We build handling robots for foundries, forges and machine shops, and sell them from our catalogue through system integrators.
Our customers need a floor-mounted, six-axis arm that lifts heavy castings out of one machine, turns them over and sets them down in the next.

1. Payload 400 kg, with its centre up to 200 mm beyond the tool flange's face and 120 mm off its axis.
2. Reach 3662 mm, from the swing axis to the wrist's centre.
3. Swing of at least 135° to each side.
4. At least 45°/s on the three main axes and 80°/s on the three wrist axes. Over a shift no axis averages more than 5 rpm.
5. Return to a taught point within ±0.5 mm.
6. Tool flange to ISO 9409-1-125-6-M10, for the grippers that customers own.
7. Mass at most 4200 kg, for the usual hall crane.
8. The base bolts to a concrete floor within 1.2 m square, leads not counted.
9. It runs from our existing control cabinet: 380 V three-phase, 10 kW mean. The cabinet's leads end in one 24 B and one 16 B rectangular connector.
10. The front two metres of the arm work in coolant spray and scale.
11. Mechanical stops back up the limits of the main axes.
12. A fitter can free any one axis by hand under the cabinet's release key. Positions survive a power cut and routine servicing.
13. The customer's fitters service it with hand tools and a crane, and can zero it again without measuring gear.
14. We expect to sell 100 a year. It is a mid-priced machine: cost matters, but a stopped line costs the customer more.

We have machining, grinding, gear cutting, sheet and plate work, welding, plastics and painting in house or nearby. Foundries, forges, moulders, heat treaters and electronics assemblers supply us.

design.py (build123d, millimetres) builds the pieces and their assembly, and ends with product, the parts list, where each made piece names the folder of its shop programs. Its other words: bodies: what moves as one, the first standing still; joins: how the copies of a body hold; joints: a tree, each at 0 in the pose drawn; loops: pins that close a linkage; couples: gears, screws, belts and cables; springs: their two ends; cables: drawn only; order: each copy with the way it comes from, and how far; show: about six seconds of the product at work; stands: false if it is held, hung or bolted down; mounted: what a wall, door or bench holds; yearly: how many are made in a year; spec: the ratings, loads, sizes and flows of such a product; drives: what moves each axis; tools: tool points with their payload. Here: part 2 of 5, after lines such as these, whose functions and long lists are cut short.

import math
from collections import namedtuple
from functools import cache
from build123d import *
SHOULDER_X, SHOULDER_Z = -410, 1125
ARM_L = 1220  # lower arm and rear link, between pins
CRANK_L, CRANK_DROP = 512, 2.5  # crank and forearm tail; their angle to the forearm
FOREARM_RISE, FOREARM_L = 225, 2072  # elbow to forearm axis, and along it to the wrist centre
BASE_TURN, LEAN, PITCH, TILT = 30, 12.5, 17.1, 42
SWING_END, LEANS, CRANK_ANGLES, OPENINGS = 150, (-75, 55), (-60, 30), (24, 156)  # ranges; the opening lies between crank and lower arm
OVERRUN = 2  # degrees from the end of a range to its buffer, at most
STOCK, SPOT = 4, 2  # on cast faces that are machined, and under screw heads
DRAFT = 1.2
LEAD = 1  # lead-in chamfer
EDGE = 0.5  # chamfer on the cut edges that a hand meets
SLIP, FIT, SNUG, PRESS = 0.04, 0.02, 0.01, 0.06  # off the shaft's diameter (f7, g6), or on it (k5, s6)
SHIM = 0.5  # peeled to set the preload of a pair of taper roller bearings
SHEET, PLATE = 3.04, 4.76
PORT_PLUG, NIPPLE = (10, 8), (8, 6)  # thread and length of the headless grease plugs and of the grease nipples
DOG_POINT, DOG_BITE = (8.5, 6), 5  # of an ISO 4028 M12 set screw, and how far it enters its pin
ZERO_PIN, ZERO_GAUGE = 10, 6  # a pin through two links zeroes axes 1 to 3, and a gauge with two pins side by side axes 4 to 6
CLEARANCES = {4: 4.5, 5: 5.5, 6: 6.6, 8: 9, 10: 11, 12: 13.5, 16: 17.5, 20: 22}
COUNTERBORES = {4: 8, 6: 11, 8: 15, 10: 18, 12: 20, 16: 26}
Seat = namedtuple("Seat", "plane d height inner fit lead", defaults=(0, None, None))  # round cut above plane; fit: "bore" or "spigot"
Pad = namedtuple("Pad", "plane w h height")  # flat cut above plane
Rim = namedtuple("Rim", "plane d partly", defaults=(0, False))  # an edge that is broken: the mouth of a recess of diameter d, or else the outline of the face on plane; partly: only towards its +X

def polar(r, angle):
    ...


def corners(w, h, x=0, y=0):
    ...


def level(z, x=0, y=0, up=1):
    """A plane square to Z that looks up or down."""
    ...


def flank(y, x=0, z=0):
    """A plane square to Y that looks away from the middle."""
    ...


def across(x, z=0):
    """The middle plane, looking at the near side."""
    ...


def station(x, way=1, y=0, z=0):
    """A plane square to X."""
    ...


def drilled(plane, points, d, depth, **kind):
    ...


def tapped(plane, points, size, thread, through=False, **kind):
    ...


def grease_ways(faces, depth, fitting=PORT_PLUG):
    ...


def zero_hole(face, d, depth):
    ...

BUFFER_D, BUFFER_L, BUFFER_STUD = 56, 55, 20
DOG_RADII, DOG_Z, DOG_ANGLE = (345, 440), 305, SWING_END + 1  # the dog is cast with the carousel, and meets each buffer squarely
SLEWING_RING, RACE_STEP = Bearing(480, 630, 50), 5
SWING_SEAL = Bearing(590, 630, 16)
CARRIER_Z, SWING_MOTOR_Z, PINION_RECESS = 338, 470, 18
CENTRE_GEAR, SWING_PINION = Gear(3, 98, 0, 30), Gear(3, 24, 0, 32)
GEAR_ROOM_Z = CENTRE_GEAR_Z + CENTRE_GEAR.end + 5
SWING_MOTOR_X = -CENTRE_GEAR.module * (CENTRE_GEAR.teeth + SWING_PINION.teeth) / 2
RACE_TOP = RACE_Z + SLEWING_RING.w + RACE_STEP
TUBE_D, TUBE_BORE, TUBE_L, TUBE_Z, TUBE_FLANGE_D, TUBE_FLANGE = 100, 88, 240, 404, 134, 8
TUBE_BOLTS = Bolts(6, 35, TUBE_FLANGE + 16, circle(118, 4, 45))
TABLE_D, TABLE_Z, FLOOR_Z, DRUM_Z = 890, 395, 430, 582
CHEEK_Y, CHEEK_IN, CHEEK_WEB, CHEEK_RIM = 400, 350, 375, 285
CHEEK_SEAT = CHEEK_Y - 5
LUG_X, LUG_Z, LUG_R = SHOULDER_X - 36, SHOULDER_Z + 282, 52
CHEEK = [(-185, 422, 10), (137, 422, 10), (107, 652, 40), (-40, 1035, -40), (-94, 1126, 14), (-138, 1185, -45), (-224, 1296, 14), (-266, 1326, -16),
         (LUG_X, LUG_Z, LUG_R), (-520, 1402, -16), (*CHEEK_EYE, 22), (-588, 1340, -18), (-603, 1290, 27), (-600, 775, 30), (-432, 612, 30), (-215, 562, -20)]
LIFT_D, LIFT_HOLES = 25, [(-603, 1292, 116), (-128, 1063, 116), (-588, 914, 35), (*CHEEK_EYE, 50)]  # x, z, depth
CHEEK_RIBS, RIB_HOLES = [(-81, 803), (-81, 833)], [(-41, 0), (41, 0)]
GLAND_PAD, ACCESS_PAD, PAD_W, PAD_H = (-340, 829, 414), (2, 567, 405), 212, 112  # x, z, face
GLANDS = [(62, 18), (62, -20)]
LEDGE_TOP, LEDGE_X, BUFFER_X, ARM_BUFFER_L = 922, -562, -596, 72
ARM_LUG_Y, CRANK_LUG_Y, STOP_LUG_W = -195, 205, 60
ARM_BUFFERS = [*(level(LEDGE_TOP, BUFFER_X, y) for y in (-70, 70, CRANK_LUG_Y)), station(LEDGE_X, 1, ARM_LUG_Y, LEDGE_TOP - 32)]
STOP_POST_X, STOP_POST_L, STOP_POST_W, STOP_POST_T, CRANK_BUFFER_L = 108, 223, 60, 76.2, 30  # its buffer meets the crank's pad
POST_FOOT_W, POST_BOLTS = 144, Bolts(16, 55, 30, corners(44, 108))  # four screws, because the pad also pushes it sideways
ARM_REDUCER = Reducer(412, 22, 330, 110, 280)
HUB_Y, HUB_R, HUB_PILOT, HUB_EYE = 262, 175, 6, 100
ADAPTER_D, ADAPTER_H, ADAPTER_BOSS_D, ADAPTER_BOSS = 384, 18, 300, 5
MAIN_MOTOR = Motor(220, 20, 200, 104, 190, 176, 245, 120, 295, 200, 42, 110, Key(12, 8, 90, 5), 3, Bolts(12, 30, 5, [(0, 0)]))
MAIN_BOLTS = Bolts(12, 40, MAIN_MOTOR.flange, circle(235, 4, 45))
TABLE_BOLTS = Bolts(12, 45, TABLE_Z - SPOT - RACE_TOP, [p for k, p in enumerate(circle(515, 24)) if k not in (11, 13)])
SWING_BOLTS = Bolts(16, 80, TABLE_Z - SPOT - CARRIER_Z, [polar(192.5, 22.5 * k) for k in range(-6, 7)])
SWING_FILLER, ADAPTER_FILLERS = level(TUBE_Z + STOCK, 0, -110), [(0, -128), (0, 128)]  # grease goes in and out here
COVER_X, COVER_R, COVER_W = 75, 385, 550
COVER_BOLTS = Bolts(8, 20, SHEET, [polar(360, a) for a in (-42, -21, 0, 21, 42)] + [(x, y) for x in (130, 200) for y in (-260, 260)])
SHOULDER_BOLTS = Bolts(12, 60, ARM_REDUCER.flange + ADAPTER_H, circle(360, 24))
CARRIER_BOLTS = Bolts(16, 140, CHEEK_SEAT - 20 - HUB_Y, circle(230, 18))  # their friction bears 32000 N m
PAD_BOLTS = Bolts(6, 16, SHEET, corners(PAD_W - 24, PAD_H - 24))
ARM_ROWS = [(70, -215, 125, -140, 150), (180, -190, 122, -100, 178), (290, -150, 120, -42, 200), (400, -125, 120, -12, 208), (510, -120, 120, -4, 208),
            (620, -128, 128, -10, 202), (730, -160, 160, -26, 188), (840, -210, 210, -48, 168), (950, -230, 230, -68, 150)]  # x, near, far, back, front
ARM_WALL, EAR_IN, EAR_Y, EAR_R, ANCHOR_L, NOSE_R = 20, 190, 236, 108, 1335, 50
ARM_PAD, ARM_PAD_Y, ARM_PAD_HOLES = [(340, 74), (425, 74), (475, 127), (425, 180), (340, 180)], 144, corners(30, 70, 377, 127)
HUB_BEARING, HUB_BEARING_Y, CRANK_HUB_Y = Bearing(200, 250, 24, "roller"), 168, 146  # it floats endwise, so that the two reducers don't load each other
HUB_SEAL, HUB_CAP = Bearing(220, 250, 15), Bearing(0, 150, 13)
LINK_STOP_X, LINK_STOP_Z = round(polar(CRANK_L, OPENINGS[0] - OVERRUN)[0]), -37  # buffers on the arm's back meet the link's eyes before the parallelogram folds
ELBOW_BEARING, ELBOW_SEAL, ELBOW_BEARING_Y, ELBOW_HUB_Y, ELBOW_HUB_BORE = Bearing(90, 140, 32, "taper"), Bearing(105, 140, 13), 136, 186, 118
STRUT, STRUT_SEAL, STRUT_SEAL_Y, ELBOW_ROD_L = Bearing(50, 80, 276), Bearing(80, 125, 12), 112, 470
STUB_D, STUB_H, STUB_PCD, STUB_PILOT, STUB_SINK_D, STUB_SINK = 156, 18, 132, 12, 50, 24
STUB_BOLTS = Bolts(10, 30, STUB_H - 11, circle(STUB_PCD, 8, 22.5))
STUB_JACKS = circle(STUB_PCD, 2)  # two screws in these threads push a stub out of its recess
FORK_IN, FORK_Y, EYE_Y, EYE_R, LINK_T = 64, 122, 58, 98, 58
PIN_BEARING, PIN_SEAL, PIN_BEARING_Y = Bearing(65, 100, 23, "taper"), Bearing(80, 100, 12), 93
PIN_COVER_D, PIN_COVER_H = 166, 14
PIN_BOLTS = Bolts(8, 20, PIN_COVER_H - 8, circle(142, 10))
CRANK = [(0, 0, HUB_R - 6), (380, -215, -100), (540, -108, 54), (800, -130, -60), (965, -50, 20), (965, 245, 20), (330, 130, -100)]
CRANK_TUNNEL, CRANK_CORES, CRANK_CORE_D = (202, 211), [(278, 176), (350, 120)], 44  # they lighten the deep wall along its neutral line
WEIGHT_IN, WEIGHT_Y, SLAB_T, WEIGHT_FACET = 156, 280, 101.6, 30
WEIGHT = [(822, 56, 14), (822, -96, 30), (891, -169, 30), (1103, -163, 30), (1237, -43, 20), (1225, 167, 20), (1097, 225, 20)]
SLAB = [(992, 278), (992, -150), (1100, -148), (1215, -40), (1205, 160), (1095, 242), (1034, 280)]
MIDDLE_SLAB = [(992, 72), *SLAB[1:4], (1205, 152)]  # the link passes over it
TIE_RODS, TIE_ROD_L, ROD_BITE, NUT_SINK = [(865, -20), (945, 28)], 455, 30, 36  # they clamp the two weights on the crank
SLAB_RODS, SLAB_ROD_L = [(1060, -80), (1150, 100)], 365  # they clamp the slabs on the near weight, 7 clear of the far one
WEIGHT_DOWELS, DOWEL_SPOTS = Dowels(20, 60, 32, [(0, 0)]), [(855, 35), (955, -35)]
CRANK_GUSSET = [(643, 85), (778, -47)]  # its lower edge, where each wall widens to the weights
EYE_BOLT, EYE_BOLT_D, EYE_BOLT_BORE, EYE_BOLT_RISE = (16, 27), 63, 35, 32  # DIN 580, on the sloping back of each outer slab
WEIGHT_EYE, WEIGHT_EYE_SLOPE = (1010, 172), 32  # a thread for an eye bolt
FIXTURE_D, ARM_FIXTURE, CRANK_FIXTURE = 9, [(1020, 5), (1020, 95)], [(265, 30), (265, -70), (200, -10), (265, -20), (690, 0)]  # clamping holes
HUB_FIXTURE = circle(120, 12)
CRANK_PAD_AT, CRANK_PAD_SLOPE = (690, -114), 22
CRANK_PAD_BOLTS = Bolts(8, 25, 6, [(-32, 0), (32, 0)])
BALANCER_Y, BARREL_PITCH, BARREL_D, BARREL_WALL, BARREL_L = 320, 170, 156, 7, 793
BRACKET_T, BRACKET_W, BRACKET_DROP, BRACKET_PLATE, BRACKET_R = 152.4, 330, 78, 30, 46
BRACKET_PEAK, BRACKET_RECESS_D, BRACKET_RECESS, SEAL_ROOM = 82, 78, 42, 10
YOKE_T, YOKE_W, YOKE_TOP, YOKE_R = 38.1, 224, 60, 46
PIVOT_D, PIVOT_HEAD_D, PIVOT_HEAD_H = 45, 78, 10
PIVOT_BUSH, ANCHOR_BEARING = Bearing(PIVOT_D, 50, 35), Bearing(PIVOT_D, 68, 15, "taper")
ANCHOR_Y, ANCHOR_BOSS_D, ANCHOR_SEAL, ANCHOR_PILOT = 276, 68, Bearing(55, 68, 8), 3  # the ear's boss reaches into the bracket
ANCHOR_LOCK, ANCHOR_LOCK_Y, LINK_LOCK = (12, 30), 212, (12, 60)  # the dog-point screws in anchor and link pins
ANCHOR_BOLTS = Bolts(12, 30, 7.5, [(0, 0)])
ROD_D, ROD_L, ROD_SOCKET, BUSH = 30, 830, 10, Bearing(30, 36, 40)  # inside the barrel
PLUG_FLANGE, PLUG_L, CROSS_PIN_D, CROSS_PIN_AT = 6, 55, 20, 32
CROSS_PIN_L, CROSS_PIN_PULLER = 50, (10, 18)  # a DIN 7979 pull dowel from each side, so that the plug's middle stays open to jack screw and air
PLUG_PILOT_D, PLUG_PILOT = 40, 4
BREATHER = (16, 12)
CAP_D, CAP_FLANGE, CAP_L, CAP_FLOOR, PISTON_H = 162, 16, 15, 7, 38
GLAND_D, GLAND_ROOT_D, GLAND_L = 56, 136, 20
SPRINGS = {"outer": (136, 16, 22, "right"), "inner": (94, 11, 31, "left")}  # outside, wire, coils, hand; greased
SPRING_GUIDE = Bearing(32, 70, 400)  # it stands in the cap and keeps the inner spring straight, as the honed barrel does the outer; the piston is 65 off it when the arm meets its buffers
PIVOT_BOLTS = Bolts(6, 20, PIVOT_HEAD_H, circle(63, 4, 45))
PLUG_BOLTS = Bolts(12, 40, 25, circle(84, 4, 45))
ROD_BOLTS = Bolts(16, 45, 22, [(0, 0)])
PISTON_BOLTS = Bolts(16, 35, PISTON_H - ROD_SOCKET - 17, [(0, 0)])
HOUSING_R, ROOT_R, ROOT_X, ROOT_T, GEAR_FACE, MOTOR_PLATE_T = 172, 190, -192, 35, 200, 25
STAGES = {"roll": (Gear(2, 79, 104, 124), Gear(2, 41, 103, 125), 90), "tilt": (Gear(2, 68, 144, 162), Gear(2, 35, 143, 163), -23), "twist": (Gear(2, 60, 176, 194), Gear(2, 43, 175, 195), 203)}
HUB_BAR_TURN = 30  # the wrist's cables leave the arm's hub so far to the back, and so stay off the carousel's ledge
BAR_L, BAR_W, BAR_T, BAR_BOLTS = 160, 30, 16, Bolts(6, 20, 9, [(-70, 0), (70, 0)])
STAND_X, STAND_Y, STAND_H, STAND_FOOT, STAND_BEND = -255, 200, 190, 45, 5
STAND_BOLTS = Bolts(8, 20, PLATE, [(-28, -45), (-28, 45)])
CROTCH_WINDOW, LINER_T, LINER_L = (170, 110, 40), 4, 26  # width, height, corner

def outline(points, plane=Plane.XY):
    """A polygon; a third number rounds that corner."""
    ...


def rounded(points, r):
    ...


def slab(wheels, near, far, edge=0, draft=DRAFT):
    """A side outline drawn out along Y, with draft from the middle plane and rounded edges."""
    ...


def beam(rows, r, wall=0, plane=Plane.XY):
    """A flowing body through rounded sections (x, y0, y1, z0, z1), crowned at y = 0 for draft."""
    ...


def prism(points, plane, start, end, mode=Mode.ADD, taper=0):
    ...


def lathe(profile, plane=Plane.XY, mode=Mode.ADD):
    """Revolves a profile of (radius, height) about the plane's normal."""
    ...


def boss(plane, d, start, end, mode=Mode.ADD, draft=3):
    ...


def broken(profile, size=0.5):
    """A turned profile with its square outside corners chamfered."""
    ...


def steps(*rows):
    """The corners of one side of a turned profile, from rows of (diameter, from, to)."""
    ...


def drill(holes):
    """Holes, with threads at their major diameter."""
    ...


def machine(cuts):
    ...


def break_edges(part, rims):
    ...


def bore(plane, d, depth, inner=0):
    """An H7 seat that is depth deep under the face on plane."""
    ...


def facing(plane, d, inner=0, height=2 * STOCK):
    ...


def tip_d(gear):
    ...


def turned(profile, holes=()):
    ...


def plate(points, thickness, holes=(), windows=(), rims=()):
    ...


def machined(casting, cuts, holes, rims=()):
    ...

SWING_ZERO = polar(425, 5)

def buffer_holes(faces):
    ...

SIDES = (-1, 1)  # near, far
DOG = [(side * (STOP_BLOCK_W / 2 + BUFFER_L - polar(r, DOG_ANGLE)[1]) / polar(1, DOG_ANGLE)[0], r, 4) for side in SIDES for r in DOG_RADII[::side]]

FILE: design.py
@cache
def carousel_casting():
    with BuildPart() as room:  # between and inside the cheeks
        belly = [(-606, 775, 20), (-430, 607, 20)]
        prism([(-420, FLOOR_Z), (500, FLOOR_Z), (500, 1600), (-700, 1600), (-700, LEDGE_TOP), (-606, LEDGE_TOP), *belly[:1], (-420, 597)], Plane.XZ, -CHEEK_RIM, CHEEK_RIM)
        low = [*belly, (-172, 607), (-172, 455, 20), (124, 455, 20), (124, 655, 20)]
        prism([*low, (-104, 1022, 20), (-104, 1116, 10), (-165, 1116, 10), (-165, 1150), (0, 1150), (0, 1600), (-700, 1600), (-700, 1150), (-606, 1150)], Plane.XZ, -CHEEK_IN, CHEEK_IN)
        prism([*low, (-16, 880, 20), (-606, 880, 20)], Plane.XZ, -CHEEK_WEB, CHEEK_WEB)
        with Locations((0, 0, FLOOR_Z - 1)):
            Cylinder(640, 178, 132, rotation=(0, 0, 114), align=None, mode=Mode.SUBTRACT)
    with BuildPart() as drum_room:
        boss(Plane.XY, TABLE_D - 54, FLOOR_Z, 620, draft=0)
        prism([(-CHEEK_WEB, 455), (-CHEEK_RIM, 455), (-CHEEK_RIM, FLOOR_Z), (CHEEK_RIM, FLOOR_Z), (CHEEK_RIM, 455), (CHEEK_WEB, 455), (CHEEK_WEB, 565), (CHEEK_RIM, 565), (CHEEK_RIM, 620),
               (-CHEEK_RIM, 620), (-CHEEK_RIM, 565), (-CHEEK_WEB, 565)], Plane.YZ, -TABLE_D / 2, 10, Mode.INTERSECT)
    with BuildPart() as drum:
        boss(Plane.XY, TABLE_D - 2, FLOOR_Z - 10, DRUM_Z + 4, draft=0)
        prism(corners(300, 2 * CHEEK_Y - 1, -320), Plane.XY, TABLE_Z, DRUM_Z + 4, Mode.INTERSECT)
    with BuildPart() as part:
        add(slab(CHEEK, CHEEK_Y, CHEEK_Y, 9, 1))
        add(drum.part)
        hub, skirt = SLEWING_RING.bore / 2 + STOCK, SWING_SEAL.bore / 2 + STOCK
        lathe([(0, CARRIER_Z - STOCK), (hub, CARRIER_Z - STOCK), (hub, RACE_TOP - STOCK), (skirt, RACE_TOP - STOCK), (skirt, TABLE_Z), (TABLE_D / 2, TABLE_Z, 5), (TABLE_D / 2, FLOOR_Z - 4, 5), (392, FLOOR_Z), (0, FLOOR_Z)])
        add([room.part, drum_room.part], mode=Mode.SUBTRACT)
        prism([(-620, LEDGE_TOP), (LEDGE_X, LEDGE_TOP, 8), (LEDGE_X, 890, 8), (-620, 857)], Plane.XZ, -CHEEK_WEB - 1, CHEEK_WEB + 1)  # ledge for the buffers
        boss(ARM_BUFFERS[-1], BUFFER_D + 2, -50, 0, draft=0)
        prism(DOG, Plane.XY, DOG_Z, TABLE_Z + 6)
        lathe([(0, TUBE_Z + STOCK), (165, TUBE_Z + STOCK, 6), (174, TABLE_Z, 4), (272, TABLE_Z, 3), (274, FLOOR_Z + 1), (0, FLOOR_Z + 1)], mode=Mode.SUBTRACT)  # pan
        prism(rounded(corners(226, 226, SWING_MOTOR_X), 20), Plane.XY, TABLE_Z - 5, SWING_MOTOR_Z + STOCK)  # motor pedestal
        boss(level(0, SWING_MOTOR_X), MAIN_MOTOR.pilot - 2 * STOCK, TABLE_Z, SWING_MOTOR_Z + 9, Mode.SUBTRACT, 0)
        boss(Plane.XY, tip_d(CENTRE_GEAR) + 16, CARRIER_Z - 9, GEAR_ROOM_Z, Mode.SUBTRACT)  # gear room
        boss(level(0, SWING_MOTOR_X), 90, CARRIER_Z - 9, TABLE_Z + 1, Mode.SUBTRACT, 0)
        boss(Plane.XY, TUBE_D - 2 * STOCK, CARRIER_Z, FLOOR_Z, Mode.SUBTRACT, 0)
        for side in SIDES:
            for x, z, y in (GLAND_PAD, ACCESS_PAD):
                prism(rounded(corners(PAD_W + 8, PAD_H + 8), 14), flank(side * CHEEK_Y, x, z), -2, y + STOCK - CHEEK_Y, taper=5)
                prism(rounded(corners(PAD_W - 48, PAD_H - 40), 14), flank(side * CHEEK_Y, x, z), CHEEK_WEB - CHEEK_Y - 1, 30, Mode.SUBTRACT)
            for x, z in CHEEK_RIBS:
                with BuildSketch(flank(side * (CHEEK_Y - 2), x, z)) as rib:
                    SlotOverall(106, 24)
                extrude(rib.sketch, 8, taper=5)
        boss(across(SHOULDER_X, SHOULDER_Z), ARM_REDUCER.body_d - 2 * STOCK, -CHEEK_Y - 1, CHEEK_Y + 1, Mode.SUBTRACT, 0)
    return part.part


SHOULDER_FACES = [flank(side * CHEEK_SEAT, SHOULDER_X, SHOULDER_Z) for side in SIDES]
LUG_FACES = [flank(side * (CHEEK_Y - 2), LUG_X, LUG_Z) for side in SIDES]
SHOULDER_SPOT_D, LUG_SPOT_D = ARM_REDUCER.flange_d + 6, PIVOT_HEAD_D + 4
STOP_POST_FACE, STAND_FACE = level(TUBE_Z, STOP_POST_X), level(FLOOR_Z, STAND_X, STAND_Y)
ARM_ZERO, CRANK_ZERO = (172, -166), (235, -40)  # from the shoulder, with the arm upright and the crank level
CAROUSEL_CUTS = [facing(level(CARRIER_Z, up=-1), 500, 300), Seat(level(RACE_TOP, up=-1), 612, RACE_TOP - CARRIER_Z + 0.5, SLEWING_RING.bore - SLIP, "spigot", RACE_TOP - CARRIER_Z),
                 Seat(level(TABLE_Z - 3, up=-1), 640, TABLE_Z - 2.5 - RACE_TOP, SWING_SEAL.bore, "spigot", TABLE_Z - 3 - RACE_TOP), Pad(STOP_POST_FACE, STOP_POST_T + 8, POST_FOOT_W + 8, 6),
                 Pad(level(SWING_MOTOR_Z, SWING_MOTOR_X), 236, 236, 6), bore(level(SWING_MOTOR_Z, SWING_MOTOR_X), MAIN_MOTOR.pilot, 8, 150), facing(level(TUBE_Z), 138, height=6), bore(level(TUBE_Z), TUBE_D, 28),
                 *(cut for face in SHOULDER_FACES for cut in (facing(face, SHOULDER_SPOT_D, 300), bore(face, ARM_REDUCER.body_d, CHEEK_SEAT - CHEEK_IN + 1, 270))),
                 *(cut for face in LUG_FACES for cut in (facing(face, LUG_SPOT_D), bore(face, PIVOT_D, CHEEK_Y - CHEEK_IN - 1))),
                 *(Pad(flank(side * y, x, z), PAD_W + 20, PAD_H + 20, 6) for side in SIDES for x, z, y in (GLAND_PAD, ACCESS_PAD))]
CAROUSEL_HOLES = [*TABLE_BOLTS.clear(level(TABLE_Z), TABLE_Z - RACE_TOP + STOCK, SPOT), *SWING_BOLTS.clear(level(TABLE_Z), TABLE_Z - CARRIER_Z + STOCK, SPOT),
                  *MAIN_BOLTS.tap(level(SWING_MOTOR_Z, SWING_MOTOR_X)), *TUBE_BOLTS.tap(level(TUBE_Z)), *COVER_BOLTS.tap(level(FLOOR_Z)), *STAND_BOLTS.tap(STAND_FACE), *tapped(SWING_FILLER, [(0, 0)], 12, 30, True),
                  *(h for face in SHOULDER_FACES for h in SHOULDER_BOLTS.tap(face)), *(h for face in LUG_FACES for h in PIVOT_BOLTS.tap(face)),
                  *(h for side in SIDES for x, z, y in (GLAND_PAD, ACCESS_PAD) for h in PAD_BOLTS.tap(flank(side * y, x, z))),
                  *(h for side in SIDES for x, z, depth in LIFT_HOLES for h in drilled(flank(side * CHEEK_Y, x, z), [(0, 0)], LIFT_D, depth, countersink=LIFT_D + 2 * EDGE)),
                  *(h for side in SIDES for x, z in CHEEK_RIBS for h in tapped(flank(side * (CHEEK_Y + 6), x, z), RIB_HOLES, 10, 15)),
                  *buffer_holes(ARM_BUFFERS), *POST_BOLTS.tap(STOP_POST_FACE, 26), *zero_hole(level(FLOOR_Z, *SWING_ZERO), ZERO_PIN, FLOOR_Z - TABLE_Z),
                  *(h for side, (x, z) in zip(SIDES, (ARM_ZERO, CRANK_ZERO)) for h in zero_hole(flank(side * CHEEK_Y, SHOULDER_X + x, SHOULDER_Z + z), ZERO_PIN, CHEEK_Y - CHEEK_IN))]
CAROUSEL_RIMS = [rim for side in SIDES for rim in (Rim(flank(side * CHEEK_Y, SHOULDER_X, SHOULDER_Z), SHOULDER_SPOT_D), Rim(flank(side * CHEEK_Y, LUG_X, LUG_Z), LUG_SPOT_D),
                                                   *(Rim(flank(side * y, x, z)) for x, z, y in (GLAND_PAD, ACCESS_PAD)))]


def make_carousel():
    return machined(carousel_casting(), CAROUSEL_CUTS, CAROUSEL_HOLES, CAROUSEL_RIMS)


POST_SOLE = Plane((0, 0, STOP_POST_T / 2), (0, 0, 1), (0, 1, 0))
STOP_POST_CUTS = [Pad(Plane(POST_SOLE.origin, POST_SOLE.x_dir, -POST_SOLE.z_dir), STOP_POST_T + 12, POST_FOOT_W + 12, STOCK)]
STOP_POST_HOLES = buffer_holes([POST_SOLE.offset(STOP_POST_L)]) + POST_BOLTS.clear(POST_SOLE.offset(POST_BOLTS.grip), POST_BOLTS.grip)


def stop_post_blank():
    half = [(POST_FOOT_W / 2, -SPOT, 0), (POST_FOOT_W / 2, POST_BOLTS.grip, 4), (STOP_POST_W / 2, POST_BOLTS.grip, 10), (STOP_POST_W / 2, STOP_POST_L, 2)]
    return outline(half + [(-x, y, r) for x, y, r in half[::-1]])


def make_stop_post():
    with BuildPart() as part:
        extrude(stop_post_blank(), STOP_POST_T, dir=(0, 0, 1))
        machine(STOP_POST_CUTS)
        drill(STOP_POST_HOLES)
    return part.part


STAND_TOP, STAND_BAR, STAND_WINDOW = STAND_H + 25, station(0, z=STAND_H), rounded(corners(100, 24), 10)
STAND_FOOT_HOLES, STAND_BAR_HOLES = STAND_BOLTS.clear(level(PLATE), PLATE), BAR_BOLTS.tap(STAND_BAR, PLATE)


def make_cable_stand():
    with BuildPart() as part:
        prism([(-STAND_FOOT, 0), (0, 0, STAND_BEND + PLATE), (0, STAND_TOP), (-PLATE, STAND_TOP), (-PLATE, PLATE, STAND_BEND), (-STAND_FOOT, PLATE)], Plane.XZ, -BAR_L / 2, BAR_L / 2)
        prism(STAND_WINDOW, STAND_BAR, -PLATE, 0, Mode.SUBTRACT)
        drill(STAND_FOOT_HOLES + STAND_BAR_HOLES)
    return part.part


def turntable_cover_blank():
    with BuildSketch() as cover:
        Circle(COVER_R)
        with Locations((COVER_X, 0)):
            Rectangle(COVER_R, COVER_W, align=(Align.MIN, Align.CENTER), mode=Mode.INTERSECT)
        fillet(cover.vertices(), 10)
        with Locations((COVER_X, 0)):
            RectangleRounded(2 * (STOP_POST_X - COVER_X) + STOP_POST_T + 6, POST_FOOT_W + 6, 4, mode=Mode.SUBTRACT)
    return cover.sketch


COVER_HOLES, COVER_RIMS = COVER_BOLTS.clear(level(SHEET), SHEET), [Rim(level(SHEET))]


def make_turntable_cover():
    with BuildPart() as part:
        extrude(turntable_cover_blank(), SHEET)
        drill(COVER_HOLES)
        break_edges(part, COVER_RIMS)
    return part.part


PAD_COVER = rounded(corners(PAD_W, PAD_H), 10)
ACCESS_HOLES = PAD_BOLTS.clear(level(SHEET), SHEET)
GLAND_HOLES = ACCESS_HOLES + drilled(level(SHEET), GLANDS, 20, SHEET)


def make_access_cover():
    return plate(PAD_COVER, SHEET, ACCESS_HOLES)


def make_cable_plate():
    return plate(PAD_COVER, SHEET, GLAND_HOLES)


ADAPTER_TOP = ADAPTER_H + ADAPTER_BOSS
ADAPTER_PROFILE = broken(steps((ARM_REDUCER.carrier_d - SLIP, -10, 0), (ADAPTER_D, 0, ADAPTER_H), (ADAPTER_BOSS_D, ADAPTER_H, ADAPTER_TOP), (MAIN_MOTOR.pilot, ADAPTER_TOP, -10)), LEAD)
ADAPTER_HOLES = SHOULDER_BOLTS.clear(level(ADAPTER_H), ADAPTER_H) + MAIN_BOLTS.tap(level(ADAPTER_TOP)) + tapped(level(ADAPTER_TOP), ADAPTER_FILLERS, 12, ADAPTER_TOP + 10, True)


def make_motor_adapter():
    return turned(ADAPTER_PROFILE, ADAPTER_HOLES)


# ================================================================ lower arm, crank and link
ACROSS = Plane.XZ  # its normal points to the near side
HUB_RIM = HUB_Y + HUB_PILOT
SPIGOT_L = HUB_BEARING.w - 2
SPIGOT_Y = HUB_BEARING_Y + SPIGOT_L
# The stop lugs, about the shoulder, as they stand when they meet their buffers
ARM_LUG_X, CRANK_LUG_Z = LEDGE_X + ARM_BUFFER_L - SHOULDER_X, LEDGE_TOP + ARM_BUFFER_L - SHOULDER_Z
ARM_LUG = [(ARM_LUG_X, -120), (ARM_LUG_X, -270, 5), (-20, -270, 15), (100, -120)]
CRANK_LUG = [(-100, CRANK_LUG_Z), (-220, CRANK_LUG_Z, 5), (-220, -90, 15), (-150, 50)]
LINK_BUFFERS = [level(LINK_STOP_Z, x, up=-1) for x in (LINK_STOP_X, ARM_L - LINK_STOP_X)]
HUB_WAY = station(0, -1).rotated((0, -HUB_BAR_TURN, 0))
HUB_BAR, CROTCH = HUB_WAY.offset(HUB_R + 7), station(ARM_ROWS[-1][0], z=35)


def stop_lug(points, turn, y):
    """turn: how far its link is turned about Y at the buffer."""
    prism(points, ACROSS.rotated((0, -turn, 0)), -y - STOP_LUG_W / 2, -y + STOP_LUG_W / 2)


def bar_pads(face):
    for x, y in BAR_BOLTS.points:
        prism(rounded(corners(26, BAR_W + 4, x, y), 5), face, -14, 0)


def crotch_window(grow=0):
    w, h, r = CROTCH_WINDOW
    return rounded(corners(w + 2 * grow, h + 2 * grow), r + grow)


@cache
def arm_casting():
    crotch = ARM_ROWS[-1][0]
    with BuildPart() as ears:
        add(slab([(900, -32, 20), (ARM_L, 0, EAR_R), (ANCHOR_L, 0, NOSE_R), (ARM_L, 0, EAR_R), (900, 130, 20)], EAR_Y, EAR_Y, 8))
        prism([(crotch - 4, -EAR_IN, 30), (1500, -EAR_IN), (1500, EAR_IN), (crotch - 4, EAR_IN, 30)], Plane.XY, -300, 300, Mode.SUBTRACT)
    with BuildPart() as part:
        far, step, tip = 8 - CRANK_HUB_Y, -HUB_BEARING_Y - STOCK, -SPIGOT_Y - STOCK
        lathe([(0, tip), (104, tip), (105, step), (114, step), (116, far), (HUB_R + 2, far, 6), (HUB_R + 5, 0), (HUB_R - 1, HUB_RIM + STOCK), (0, HUB_RIM + STOCK)], ACROSS)
        add([beam(ARM_ROWS, 36), ears.part])
        prism(rounded(ARM_PAD, 12), ACROSS, 95, ARM_PAD_Y, taper=3)
        for side in SIDES:
            boss(flank(side * EAR_Y, ANCHOR_L), ANCHOR_BOSS_D, -2, ANCHOR_Y + STOCK - EAR_Y, draft=DRAFT)
        for face in LINK_BUFFERS:
            boss(face, BUFFER_D + 2, -45, 0, draft=8)
        stop_lug(ARM_LUG, LEANS[1] + OVERRUN - 90, ARM_LUG_Y)
        bar_pads(HUB_BAR)
        # the hollow for the harness
        add(beam([*ARM_ROWS[:-1], (crotch - 26, *ARM_ROWS[-1][1:])], 20, ARM_WALL), mode=Mode.SUBTRACT)
        lathe([(0, tip - 1), (HUB_CAP.d / 2 - STOCK, tip - 1), (HUB_CAP.d / 2 - STOCK, -134), (HUB_EYE / 2, -134), (HUB_EYE / 2, -112), (148, -112, 20), (148, 214, 20), (72, 214), (72, HUB_RIM + 9), (0, HUB_RIM + 9)], ACROSS, Mode.SUBTRACT)
        boss(HUB_WAY, 110, 120, HUB_R + 10, Mode.SUBTRACT, 0)
        prism(crotch_window(), CROTCH, -40, 5, Mode.SUBTRACT)
        boss(across(ARM_L), ELBOW_SEAL.bore - 2 * STOCK, -EAR_Y - 1, EAR_Y + 1, Mode.SUBTRACT, 0)
        boss(across(ANCHOR_L), PIVOT_D - 2 * STOCK, -ANCHOR_Y - 9, ANCHOR_Y + 9, Mode.SUBTRACT, 0)
    return part.part


STUB_FACES = [flank(side * (EAR_Y - STUB_H), ARM_L) for side in SIDES]
ANCHOR_FACES = [flank(side * ANCHOR_Y, ANCHOR_L) for side in SIDES]
SEAL_LAND = HUB_BEARING_Y - CRANK_HUB_Y + 3

ARM_CUTS = [facing(flank(-HUB_RIM), 2 * HUB_R + 10, 110), bore(flank(-HUB_RIM), ARM_REDUCER.carrier_d, HUB_PILOT, 110),
            facing(flank(SPIGOT_Y), 230, 130), Seat(flank(HUB_BEARING_Y), 245, SPIGOT_L + 0.5, HUB_BEARING.bore + 3 * SNUG, "spigot", SPIGOT_L),
            Seat(flank(HUB_BEARING_Y - SEAL_LAND), 265, SEAL_LAND + 0.5, HUB_SEAL.bore, "spigot", SEAL_LAND), bore(flank(SPIGOT_Y), HUB_CAP.d, HUB_CAP.w + 2, 100),
            *(cut for face in STUB_FACES for cut in (facing(face, STUB_D + 2, 80, STUB_H + 1), bore(face, ELBOW_SEAL.bore, EAR_Y - STUB_H - EAR_IN + 1))),
            *(cut for face in ANCHOR_FACES for cut in (facing(face, ANCHOR_BOSS_D + 10), bore(face, PIVOT_D, ANCHOR_Y - EAR_IN + 1)))]
ARM_HOLES = [*CARRIER_BOLTS.tap(flank(-HUB_Y)), *(h for face in STUB_FACES for h in STUB_BOLTS.tap(face, EAR_Y - STUB_H - EAR_IN)),
             *tapped(station(ANCHOR_L + NOSE_R + 1), [(side * ANCHOR_LOCK_Y, 0) for side in SIDES], ANCHOR_LOCK[0], NOSE_R + 3 - PIVOT_D / 2, True), *buffer_holes(LINK_BUFFERS), *BAR_BOLTS.tap(HUB_BAR),
             *tapped(flank(-ARM_PAD_Y), ARM_PAD_HOLES, 8, 12), *zero_hole(flank(ARM_LUG_Y - STOP_LUG_W / 2, ARM_ZERO[1], -ARM_ZERO[0]), ZERO_PIN, 20)]


def fixture_holes(points, y, depth, sides=SIDES):
    return [h for side in sides for x, z in points for h in drilled(flank(side * y, x, z), [(0, 0)], FIXTURE_D, depth)]


ARM_FIXTURE_HOLES = fixture_holes(ARM_FIXTURE, EAR_Y, EAR_Y - EAR_IN) + drilled(flank(134), HUB_FIXTURE, FIXTURE_D, 22)


def make_lower_arm():
    return machined(arm_casting(), ARM_CUTS, ARM_FIXTURE_HOLES + ARM_HOLES)


def make_crotch_liner():
    with BuildPart() as part:
        prism(crotch_window(), Plane.XY, -LINER_L, 0)
        prism(crotch_window(6), Plane.XY, 0, LINER_T)
        prism(crotch_window(-LINER_T), Plane.XY, -LINER_L, LINER_T, Mode.SUBTRACT)
    return part.part


STUB_END, STUB_SHOULDER = (y - EAR_Y + STUB_H for y in (STRUT.w / 2, ELBOW_BEARING_Y + ELBOW_BEARING.w + SHIM))
STUB_SEATS = [(ELBOW_BEARING.bore - FIT, STUB_END, STUB_SHOULDER), (ELBOW_SEAL.bore - FIT, STUB_SHOULDER, 0)]  # g6: it slides out of its cone for each trial of the shim
STUB_PROFILE = broken(steps((STRUT.bore - SLIP, STUB_END - STUB_PILOT, STUB_END), *STUB_SEATS, (STUB_D, 0, STUB_H),
                            (STUB_SINK_D, STUB_H, STUB_H - STUB_SINK), (CLEARANCES[20], STUB_H - STUB_SINK, STUB_END - STUB_PILOT)), LEAD)
STUB_HOLES = STUB_BOLTS.clear(level(STUB_H), STUB_H, 11) + tapped(level(STUB_H), STUB_JACKS, STUB_BOLTS.size, STUB_H, True)
STRUT_SEAT = (STRUT.d, -STRUT.w / 2, STRUT.w / 2)
STRUT_PROFILE = broken(steps(STRUT_SEAT, (STRUT.bore, STRUT.w / 2, -STRUT.w / 2)), LEAD)


def make_elbow_stub():
    return turned(STUB_PROFILE, STUB_HOLES)


def make_elbow_strut():
    return turned(STRUT_PROFILE)


def pin_bosses(x, z):
    for side in SIDES:
        boss(flank(side * FORK_Y, x, z), PIN_COVER_D + 4, -8, STOCK)
    boss(across(x, z), PIN_BEARING.d - 2 * STOCK, -FORK_Y - 9, FORK_Y + 9, Mode.SUBTRACT, 0)


def pin_cuts(x, z):
    return [cut for side in SIDES for cut in (facing(flank(side * FORK_Y, x, z), PIN_COVER_D + 12, 80, 6), bore(flank(side * FORK_Y, x, z), PIN_BEARING.d, FORK_Y - FORK_IN + 1))]


def pin_rims(x, z):
    return [Rim(flank(side * FORK_Y, x, z)) for side in SIDES]


def pin_holes(x, z):
    return [h for side in SIDES for h in PIN_BOLTS.tap(flank(side * FORK_Y, x, z))]


CRANK_PAD_FACE = Plane((CRANK_PAD_AT[0], 0, CRANK_PAD_AT[1]), (*polar(1, CRANK_PAD_SLOPE)[:1], 0, polar(1, CRANK_PAD_SLOPE)[1]), (polar(1, CRANK_PAD_SLOPE)[1], 0, -polar(1, CRANK_PAD_SLOPE)[0])).offset(6)
CRANK_STUD = (668, 92)


@cache
def crank_casting():
    cheek, tail, inside = FORK_Y - 2, WEIGHT_IN + STOCK, WEIGHT_IN - 52
    with BuildPart() as walls:
        far = [(-200, 160), (175, 160, 40), (340, FORK_IN, 30), (665, FORK_IN, 40), (790, inside, 40), (1000, inside), (1000, tail), (775, tail, 20), (650, cheek, 40), (416, cheek, 20), (270, HUB_Y, 40), (-200, HUB_Y)]
        prism(far, Plane.XY, -300, 300)
        prism([(x, -y, *r) for x, y, *r in [(353, FORK_IN), *far[3:9], (355, cheek, 20)]], Plane.XY, -300, 300)
        prism([(355, -25), (403, -25), (447, -97, 60), (585, -117, 60), (790, -24, 10), (790, -200), (355, -200)], ACROSS, -FORK_IN - 40, FORK_IN + 40)  # bridge, cast 5 clear of the link's eye
        add(slab(CRANK, HUB_Y + 1, HUB_Y + 1), mode=Mode.INTERSECT)
        lathe(rounded(corners(CRANK_CORE_D, CRANK_CORE_D, *CRANK_TUNNEL), 16), flank(1), Mode.SUBTRACT)
        top, toe = CRANK_GUSSET
        for side in SIDES:
            prism([top, (top[0], -200), (toe[0], -200), (*toe, 10)], ACROSS, side * cheek, side * (tail + 1), Mode.SUBTRACT, -3)
    with BuildPart() as part:
        add(walls.part)
        boss(flank(1), 2 * HUB_R, CRANK_HUB_Y - 1 - STOCK, HUB_RIM + STOCK - 1, draft=DRAFT)
        stop_lug(CRANK_LUG, CRANK_ANGLES[0] - OVERRUN, CRANK_LUG_Y)
        lathe([(0, 130), (HUB_BEARING.d / 2 - STOCK, 130), (HUB_BEARING.d / 2 - STOCK, SPIGOT_Y - STOCK), (116, SPIGOT_Y - STOCK),  (116, 216, 12), (65, 216), (65, 290), (0, 290)], flank(1), Mode.SUBTRACT)
        for x, y in CRANK_CORES:
            boss(level(0, x, y), CRANK_CORE_D, -HUB_R, HUB_R, Mode.SUBTRACT, 0)
        for x, z in TIE_RODS:
            boss(across(x, z), 52, -inside - 5, inside + 5, draft=0)
        for side in SIDES:
            boss(flank(side * FORK_Y, *CRANK_STUD), 34, -8, 12)
        prism(rounded(corners(110, 70), 10), CRANK_PAD_FACE, -20, 0)
        pin_bosses(CRANK_L, 0)
    return part.part


CRANK_INNER_FACE, HUB_NIPPLE = Plane((0, CRANK_HUB_Y, 0), (1, 0, 0), (0, -1, 0)), level(HUB_R + 2, 0, 200)
CRANK_CUTS = [facing(flank(HUB_RIM), 2 * HUB_R + 6, 110), bore(flank(HUB_RIM), ARM_REDUCER.carrier_d, HUB_PILOT, 110),
              facing(CRANK_INNER_FACE, 2 * HUB_R + 12, 220, 6), bore(CRANK_INNER_FACE, HUB_BEARING.d - PRESS, HUB_BEARING_Y + HUB_BEARING.w - CRANK_HUB_Y, 200), *pin_cuts(CRANK_L, 0),
              *(Pad(flank(side * WEIGHT_IN, 880, 100), 270, 400, 6) for side in SIDES)]
CRANK_HOLES = [*CARRIER_BOLTS.tap(flank(HUB_Y)), *pin_holes(CRANK_L, 0), *CRANK_PAD_BOLTS.tap(CRANK_PAD_FACE),
               *(h for side in SIDES for x, z in TIE_RODS for h in drilled(flank(side * WEIGHT_IN, x, z), [(0, 0)], CLEARANCES[20], WEIGHT_IN + 10)),
               *(h for side in SIDES for h in tapped(flank(side * (FORK_Y + 12), *CRANK_STUD), [(0, 0)], 12, 20)),
               *(h for side in SIDES for x, z in DOWEL_SPOTS for h in WEIGHT_DOWELS.tight(flank(side * WEIGHT_IN, x, z))), *grease_ways([HUB_NIPPLE], 62, NIPPLE), *zero_hole(flank(HUB_Y, *CRANK_ZERO), ZERO_PIN, 20)]
WEIGHT_SEAT_X = 800  # before this, the weights' seats run out into the crank's sloping sides
CRANK_RIMS = [Rim(flank(HUB_RIM)), Rim(CRANK_INNER_FACE), *pin_rims(CRANK_L, 0), *(Rim(Plane((WEIGHT_SEAT_X, side * WEIGHT_IN, 0), (1, 0, 0), (0, side, 0)), partly=True) for side in SIDES)]
CRANK_FIXTURE_HOLES = [*fixture_holes(CRANK_FIXTURE[:-1], HUB_Y, 95, [1]), *drilled(ACROSS.offset(-90), CRANK_FIXTURE[:-1], FIXTURE_D, 80), *fixture_holes(CRANK_FIXTURE[-1:], WEIGHT_IN, 100)]


def make_crank():
    return machined(crank_casting(), CRANK_CUTS, CRANK_FIXTURE_HOLES + CRANK_HOLES, CRANK_RIMS)


CRANK_PAD_L, CRANK_PAD_W, CRANK_PAD_H = 100, 60, 15
CRANK_PAD_HOLES = CRANK_PAD_BOLTS.clear(level(CRANK_PAD_H), CRANK_PAD_H, 9)


def make_crank_pad():
    return plate(corners(CRANK_PAD_L, CRANK_PAD_W), CRANK_PAD_H, CRANK_PAD_HOLES)


@cache
def weight_casting(side):
    # steel, because the foundry pours no iron this thick
    with BuildPart() as part:
        facets = [(x - WEIGHT_FACET * (x > 1200) + 12 * (x < 830), z + 5 * (z < -150) - 4 * (z > 200), r) for x, z, r in WEIGHT]
        loft([outline(WEIGHT, ACROSS.offset(-side * (WEIGHT_IN - STOCK))), outline([(x + (1030 - x) / 80, z - z / 80, r) for x, z, r in WEIGHT], ACROSS.offset(-side * (WEIGHT_Y - WEIGHT_FACET))),
              outline([(x + (1030 - x) / 40, z - z / 40, r) for x, z, r in facets], ACROSS.offset(-side * WEIGHT_Y))], ruled=True)
    return part.part


def weight_face(side, x, z):
    return Plane((x, side * WEIGHT_IN, z), (1, 0, 0), (0, -side, 0))


def weight_cuts(side):
    return [Pad(weight_face(side, 1030, 28), 440, 420, 6)]


def rod_threads():
    return [h for spot in TIE_RODS + SLAB_RODS for h in tapped(weight_face(-1, *spot), [(0, 0)], 20, ROD_BITE + 10)]


def weight_holes(side):
    x, z = polar(1, 90 + WEIGHT_EYE_SLOPE)
    holes = tapped(Plane((WEIGHT_EYE[0], side * 210, WEIGHT_EYE[1]), z_dir=(x, 0, z)), [(0, 0)], 20, 32) + [h for spot in DOWEL_SPOTS for h in WEIGHT_DOWELS.slip(weight_face(side, *spot))]
    if side < 0:
        return holes + rod_threads()
    sinks = [*(flank(WEIGHT_Y, *spot) for spot in TIE_RODS), *(weight_face(side, *spot) for spot in SLAB_RODS)]
    return holes + [h for face in sinks[:2] for h in drilled(face, [(0, 0)], CLEARANCES[20], WEIGHT_Y - WEIGHT_IN)] + [h for face in sinks for h in drilled(face, [(0, 0)], 50, NUT_SINK, flat=True)]


def make_near_weight():
    return machined(weight_casting(-1), weight_cuts(-1), weight_holes(-1))


def make_far_weight():
    return machined(weight_casting(1), weight_cuts(1), weight_holes(1))


SLAB_HOLES = drilled(level(SLAB_T), SLAB_RODS, CLEARANCES[20], SLAB_T)
SLAB_SLOPE = Vector(SLAB[4]) - Vector(SLAB[5])
SLAB_EYE = Plane(Vector(*SLAB[5], SLAB_T / 2) + SLAB_SLOPE / 4, SLAB_SLOPE, SLAB_SLOPE.rotate(Axis.Z, 90))
SLAB_EYE_HOLES = tapped(SLAB_EYE, [(0, 0)], EYE_BOLT[0], EYE_BOLT[1] + 4)
SLAB_RIMS = [Rim(level(SLAB_T)), Rim(level(0, up=-1))]


def make_weight_slab():
    return plate(rounded(SLAB, 10), SLAB_T, SLAB_HOLES + SLAB_EYE_HOLES, rims=SLAB_RIMS)


def make_middle_slab():
    return plate(rounded(MIDDLE_SLAB, 10), SLAB_T, SLAB_HOLES, rims=SLAB_RIMS)


@cache
def link_casting():
    with BuildPart() as part:
        add(slab([(0, 0, EYE_R), (ARM_L, 0, EYE_R), (ARM_L - 190, 103, -100), (190, 103, -100)], LINK_T / 2, LINK_T / 2, 7, 3))
        for x in (0, ARM_L):
            lathe([(PIN_BEARING.bore / 2 - STOCK, -EYE_Y - STOCK), (76, -EYE_Y - STOCK), (80, 0), (76, EYE_Y + STOCK), (PIN_BEARING.bore / 2 - STOCK, EYE_Y + STOCK)], across(x))
            boss(across(x), PIN_BEARING.bore - 2 * STOCK, -EYE_Y, EYE_Y, Mode.SUBTRACT, 0)
    return part.part


LINK_CUTS = [cut for x in (0, ARM_L) for cut in (facing(flank(EYE_Y, x), 165), facing(flank(-EYE_Y, x), 165), bore(flank(-EYE_Y, x), PIN_BEARING.bore, 2 * EYE_Y + 1))]
LINK_HOLES = tapped(level(-EYE_R - 2, up=-1), [(0, 0), (ARM_L, 0)], LINK_LOCK[0], EYE_R + 3 - PIN_BEARING.bore / 2, True)


def make_rear_link():
    return machined(link_casting(), LINK_CUTS, LINK_HOLES)


PIN_HALF = PIN_BEARING_Y + PIN_BEARING.w - 2
LINK_PIN_SEAT = (PIN_BEARING.bore - FIT, -PIN_HALF, PIN_HALF)  # it slides in by hand; the covers clamp cones and spacers on the eye
LINK_PIN_PROFILE = broken([(0, -PIN_HALF), *steps(LINK_PIN_SEAT), (0, PIN_HALF)], LEAD)
LINK_PIN_HOLES = tapped(level(PIN_HALF), [(0, 0)], 16, 24) + drilled(flank(-PIN_BEARING.bore / 2), [(0, 0)], DOG_POINT[0] + 0.1, DOG_BITE)  # for the puller and the dog point
PIN_SPACER_PROFILE = broken(steps((PIN_SEAL.bore, 0, PIN_BEARING_Y - EYE_Y), (PIN_BEARING.bore + 0.2, PIN_BEARING_Y - EYE_Y, 0)), LEAD)
PIN_COVER_SPIGOT = FORK_Y - PIN_BEARING_Y - PIN_BEARING.w - SHIM
PIN_COVER_PROFILE = broken([(0, 0), *steps((88, 0, -PIN_COVER_SPIGOT), (PIN_BEARING.d - SLIP, -PIN_COVER_SPIGOT, 0), (PIN_COVER_D, 0, PIN_COVER_H)), (0, PIN_COVER_H)], LEAD)
PIN_COVER_HOLES = PIN_BOLTS.clear(level(PIN_COVER_H), PIN_COVER_H, 8)


def make_link_pin():
    return turned(LINK_PIN_PROFILE, LINK_PIN_HOLES)


def make_pin_spacer():
    return turned(PIN_SPACER_PROFILE)


def make_pin_cover():
    return turned(PIN_COVER_PROFILE, PIN_COVER_HOLES)


# ================================================================ balancers
BARREL_BORE = BARREL_D - 2 * BARREL_WALL
BARRELS = (-BARREL_PITCH / 2, BARREL_PITCH / 2)
ANCHOR_X, ANCHOR_Z = SHOULDER_X + polar(ANCHOR_L, 90 - LEAN)[0], SHOULDER_Z + polar(ANCHOR_L, 90 - LEAN)[1]
BALANCER_L = math.hypot(ANCHOR_X - LUG_X, ANCHOR_Z - LUG_Z)
BARREL_TOP = BALANCER_L - BRACKET_DROP - PLUG_FLANGE
BARREL_FOOT = BARREL_TOP - BARREL_L
PISTON_X = YOKE_TOP - 2 * ROD_SOCKET + ROD_L
SPRING_L = PISTON_X - BARREL_FOOT - CAP_L

YOKE = [(YOKE_TOP, -YOKE_W / 2, 6), (YOKE_TOP, YOKE_W / 2, 6), (10, YOKE_W / 2, 6), (10, 62, 15), (-YOKE_R, 30, 40), (-YOKE_R, -30, 40), (10, -62, 15), (10, -YOKE_W / 2, 6)]
YOKE_CUTS = [bore(level(YOKE_T), PIVOT_BUSH.d, YOKE_T + 0.5)]
YOKE_NIPPLE = station(YOKE_TOP, z=YOKE_T / 2)  # it greases the bush through the hole in its unloaded side
YOKE_HOLES = [h for y in BARRELS for h in drilled(station(YOKE_TOP + 1, 1, y, YOKE_T / 2), [(0, 0)], ROD_D + 0.5, ROD_SOCKET + 1, flat=True)
              + ROD_BOLTS.clear(station(10, -1, y, YOKE_T / 2), YOKE_TOP - 10, YOKE_TOP - 10 - ROD_SOCKET - ROD_BOLTS.grip)] + grease_ways([YOKE_NIPPLE], YOKE_TOP - PIVOT_BUSH.d / 2 + 1, NIPPLE)


def make_yoke():
    with BuildPart() as part:
        prism(YOKE, Plane.XY, 0, YOKE_T)
        machine(YOKE_CUTS)
        drill(YOKE_HOLES)
    return part.part


BRACKET = [(-BRACKET_DROP, -BRACKET_W / 2), (BRACKET_PLATE - BRACKET_DROP, -BRACKET_W / 2, 6), (BRACKET_PLATE - BRACKET_DROP, -88, 12), (BRACKET_PEAK, 0, BRACKET_R),
           (BRACKET_PLATE - BRACKET_DROP, 88, 12), (BRACKET_PLATE - BRACKET_DROP, BRACKET_W / 2, 6), (-BRACKET_DROP, BRACKET_W / 2)]
PLUG_FACES, BRACKET_NIPPLE = [station(-BRACKET_DROP, -1, y, BRACKET_T / 2) for y in BARRELS], station(BRACKET_R, z=(BRACKET_T + BRACKET_RECESS) / 2)
BRACKET_CUTS = [Seat(level(BRACKET_RECESS, up=-1), BRACKET_RECESS_D, BRACKET_RECESS + 1), *(Seat(face.offset(-BRACKET_T / 2 - 1), 60, BRACKET_T / 2 + 2) for face in (level(BRACKET_T), level(0, up=-1))),
                *(bore(face, ANCHOR_BEARING.d - FIT, SEAL_ROOM + ANCHOR_BEARING.w) for face in (level(BRACKET_T), level(BRACKET_RECESS, up=-1))), *(bore(face, PLUG_PILOT_D, PLUG_PILOT + 1) for face in PLUG_FACES)]
BRACKET_HOLES = [*(h for face in PLUG_FACES for h in PLUG_BOLTS.tap(face) + tapped(face, [(0, 0)], BREATHER[0], 48, True)), *grease_ways([BRACKET_NIPPLE], 17, NIPPLE)]
BRACKET_RIMS = [Rim(level(BRACKET_T)), Rim(level(0, up=-1)), Rim(level(0, up=-1), BRACKET_RECESS_D)]


def make_bracket():
    with BuildPart() as part:
        prism(BRACKET, Plane.XY, 0, BRACKET_T)
        machine(BRACKET_CUTS)
        drill(BRACKET_HOLES)
        break_edges(part, BRACKET_RIMS)
    return part.part


PIVOT_PIN_L = CHEEK_Y - 2 - BALANCER_Y + YOKE_T / 2
PIVOT_PIN_PROFILE = broken([(0, -PIVOT_PIN_L), *steps((PIVOT_D - FIT, -PIVOT_PIN_L, 0), (PIVOT_HEAD_D, 0, PIVOT_HEAD_H)), (0, PIVOT_HEAD_H)], LEAD)
PIVOT_PIN_HOLES = PIVOT_BOLTS.clear(level(PIVOT_HEAD_H), PIVOT_HEAD_H) + tapped(level(PIVOT_HEAD_H), [(0, 0)], 12, 18)
BRACKET_Y = BALANCER_Y + BRACKET_T / 2
CONES_Y = (BRACKET_Y - BRACKET_T + BRACKET_RECESS + SEAL_ROOM, BRACKET_Y - SEAL_ROOM)  # the anchor bearings lie between the pin's collar and its cap
ANCHOR_COLLAR, ANCHOR_END, ANCHOR_CAP_H = CONES_Y[0] - ANCHOR_Y, CONES_Y[1] + ANCHOR_PILOT - ANCHOR_Y, SEAL_ROOM + 3 + PIVOT_HEAD_H
ANCHOR_PIN_SEATS = [(PIVOT_D + 4 * SNUG, EAR_IN + 1 - ANCHOR_Y, 0), (ANCHOR_SEAL.bore, 0, ANCHOR_COLLAR), (PIVOT_D - FIT, ANCHOR_COLLAR, ANCHOR_END)]
ANCHOR_PIN_PROFILE = broken([(0, ANCHOR_PIN_SEATS[0][1]), *steps(*ANCHOR_PIN_SEATS), (0, ANCHOR_END)], LEAD)
ANCHOR_PIN_HOLES = ANCHOR_BOLTS.tap(level(ANCHOR_END)) + drilled(station(PIVOT_D / 2, z=ANCHOR_LOCK_Y - ANCHOR_Y), [(0, 0)], DOG_POINT[0] + 0.1, DOG_BITE)
ANCHOR_FLOOR = ANCHOR_PILOT + SHIM
ANCHOR_HEAD = ANCHOR_FLOOR + ANCHOR_BOLTS.grip
ANCHOR_CAP_PROFILE = broken(steps((ANCHOR_SEAL.bore, 0, ANCHOR_CAP_H - PIVOT_HEAD_H), (PIVOT_HEAD_D, ANCHOR_CAP_H - PIVOT_HEAD_H, ANCHOR_CAP_H),
                                  (COUNTERBORES[12], ANCHOR_CAP_H, ANCHOR_HEAD), (CLEARANCES[12], ANCHOR_HEAD, ANCHOR_FLOOR), (PIVOT_D + FIT, ANCHOR_FLOOR, 0)), LEAD)


def make_pivot_pin():
    return turned(PIVOT_PIN_PROFILE, PIVOT_PIN_HOLES)


def make_anchor_pin():
    return turned(ANCHOR_PIN_PROFILE, ANCHOR_PIN_HOLES)


def make_anchor_cap():
    return turned(ANCHOR_CAP_PROFILE)


BARREL_HOLES = drilled(station(BARREL_D / 2, z=BARREL_L - CROSS_PIN_AT), [(0, 0)], CROSS_PIN_D, BARREL_D, ream=True)
PLUG_PROFILE = broken([(0, -PLUG_L), *steps((BARREL_BORE - 0.5, -PLUG_L, 0), (BARREL_D, 0, PLUG_FLANGE), (PLUG_PILOT_D - SLIP, PLUG_FLANGE, PLUG_FLANGE + PLUG_PILOT)), (0, PLUG_FLANGE + PLUG_PILOT)], LEAD)
PLUG_HOLES = [*(h for side in SIDES for h in drilled(station(side * BARREL_BORE / 2, side, z=-CROSS_PIN_AT), [(0, 0)], CROSS_PIN_D - 0.03, CROSS_PIN_L - BARREL_WALL + 1, ream=True)),
              *PLUG_BOLTS.clear(level(-PLUG_L, up=-1), PLUG_L + PLUG_FLANGE, PLUG_L + PLUG_FLANGE - PLUG_BOLTS.grip),
              *drilled(level(-PLUG_L, up=-1), [(0, 0)], CLEARANCES[BREATHER[0]], PLUG_L + PLUG_FLANGE + PLUG_PILOT)]
GLAND_END = -CAP_FLANGE - GLAND_L
CAP_PROFILE = broken([(GLAND_D / 2, GLAND_END), (GLAND_ROOT_D / 2, -CAP_FLANGE), *steps((CAP_D, -CAP_FLANGE, 0), (BARREL_BORE - 0.5, 0, CAP_L), (SPRING_GUIDE.d - PRESS, CAP_L, CAP_FLOOR),
                                                                                       (ROD_D + 2, CAP_FLOOR, GLAND_END + BUSH.w), (BUSH.d, GLAND_END + BUSH.w, GLAND_END))], 0.8)
PISTON_PROFILE = broken(steps((SPRING_GUIDE.d, -10, 0), (BARREL_BORE - 0.8, 0, PISTON_H), (COUNTERBORES[16], PISTON_H, ROD_SOCKET + PISTON_BOLTS.grip),
                              (CLEARANCES[16], ROD_SOCKET + PISTON_BOLTS.grip, ROD_SOCKET), (ROD_D + 0.1, ROD_SOCKET, -10)), LEAD)
ROD_HOLES = ROD_BOLTS.tap(level(0, up=-1)) + PISTON_BOLTS.tap(level(ROD_L))


def make_barrel():
    return turned(steps((BARREL_D, 0, BARREL_L), (BARREL_BORE, BARREL_L, 0)), BARREL_HOLES)


def make_barrel_plug():
    return turned(PLUG_PROFILE, PLUG_HOLES)


def make_barrel_cap():
    return turned(CAP_PROFILE)


def make_piston():
    return turned(PISTON_PROFILE)


def make_rod():
    return turned([(0, 0), *steps((ROD_D, 0, ROD_L)), (0, ROD_L)], ROD_HOLES)


def make_spring(which):
    outside, wire, *_ = SPRINGS[which]
    return turned(steps((outside, 0, SPRING_L), (outside - 2 * wire, SPRING_L, 0)))


def make_spring_guide():
    return turned(steps((SPRING_GUIDE.d, 0, SPRING_GUIDE.w), (SPRING_GUIDE.bore, SPRING_GUIDE.w, 0)))


# ================================================================ forearm
ALONG = Plane.YZ  # its normal points back along the forearm
TAIL_X, TAIL_Z = polar(CRANK_L, -CRANK_DROP)[0], polar(CRANK_L, -CRANK_DROP)[1] - FOREARM_RISE
HARNESS_WINDOW = rounded(corners(90, 76, 280), 20)
STRUT_BYPASS = [(15, -15), (15, -92), (92, -15)]  # about the elbow: the cables' way behind the strut
ELBOW_FACES = [flank(side * ELBOW_HUB_Y, 0, -FOREARM_RISE) for side in SIDES]
MOTOR_SPOTS = {name: polar(gear.module * (gear.teeth + pinion.teeth) / 2, angle) for name, (gear, pinion, angle) in STAGES.items()}
FILLER_SLOPE = 27.5
GREASE_PLUGS = [flank(-ROOT_R + 3, ROOT_X + 22, 0), Plane((135, -128, 45), (1, 0, 0), (0, *polar(1, 90 + FILLER_SLOPE))).offset(4)]  # one drains the dry hollow, the other fills the gear room
GEAR_ROOM_DRAIN = flank(162, 135, -70)
ELBOW_NIPPLES = [station(-98, -1, side * (ELBOW_BEARING_Y - 6), -FOREARM_RISE) for side in SIDES]
ELBOW_BAR = Plane((0, 0, -FOREARM_RISE - 103), (0, 1, 0), (0, 0, -1))
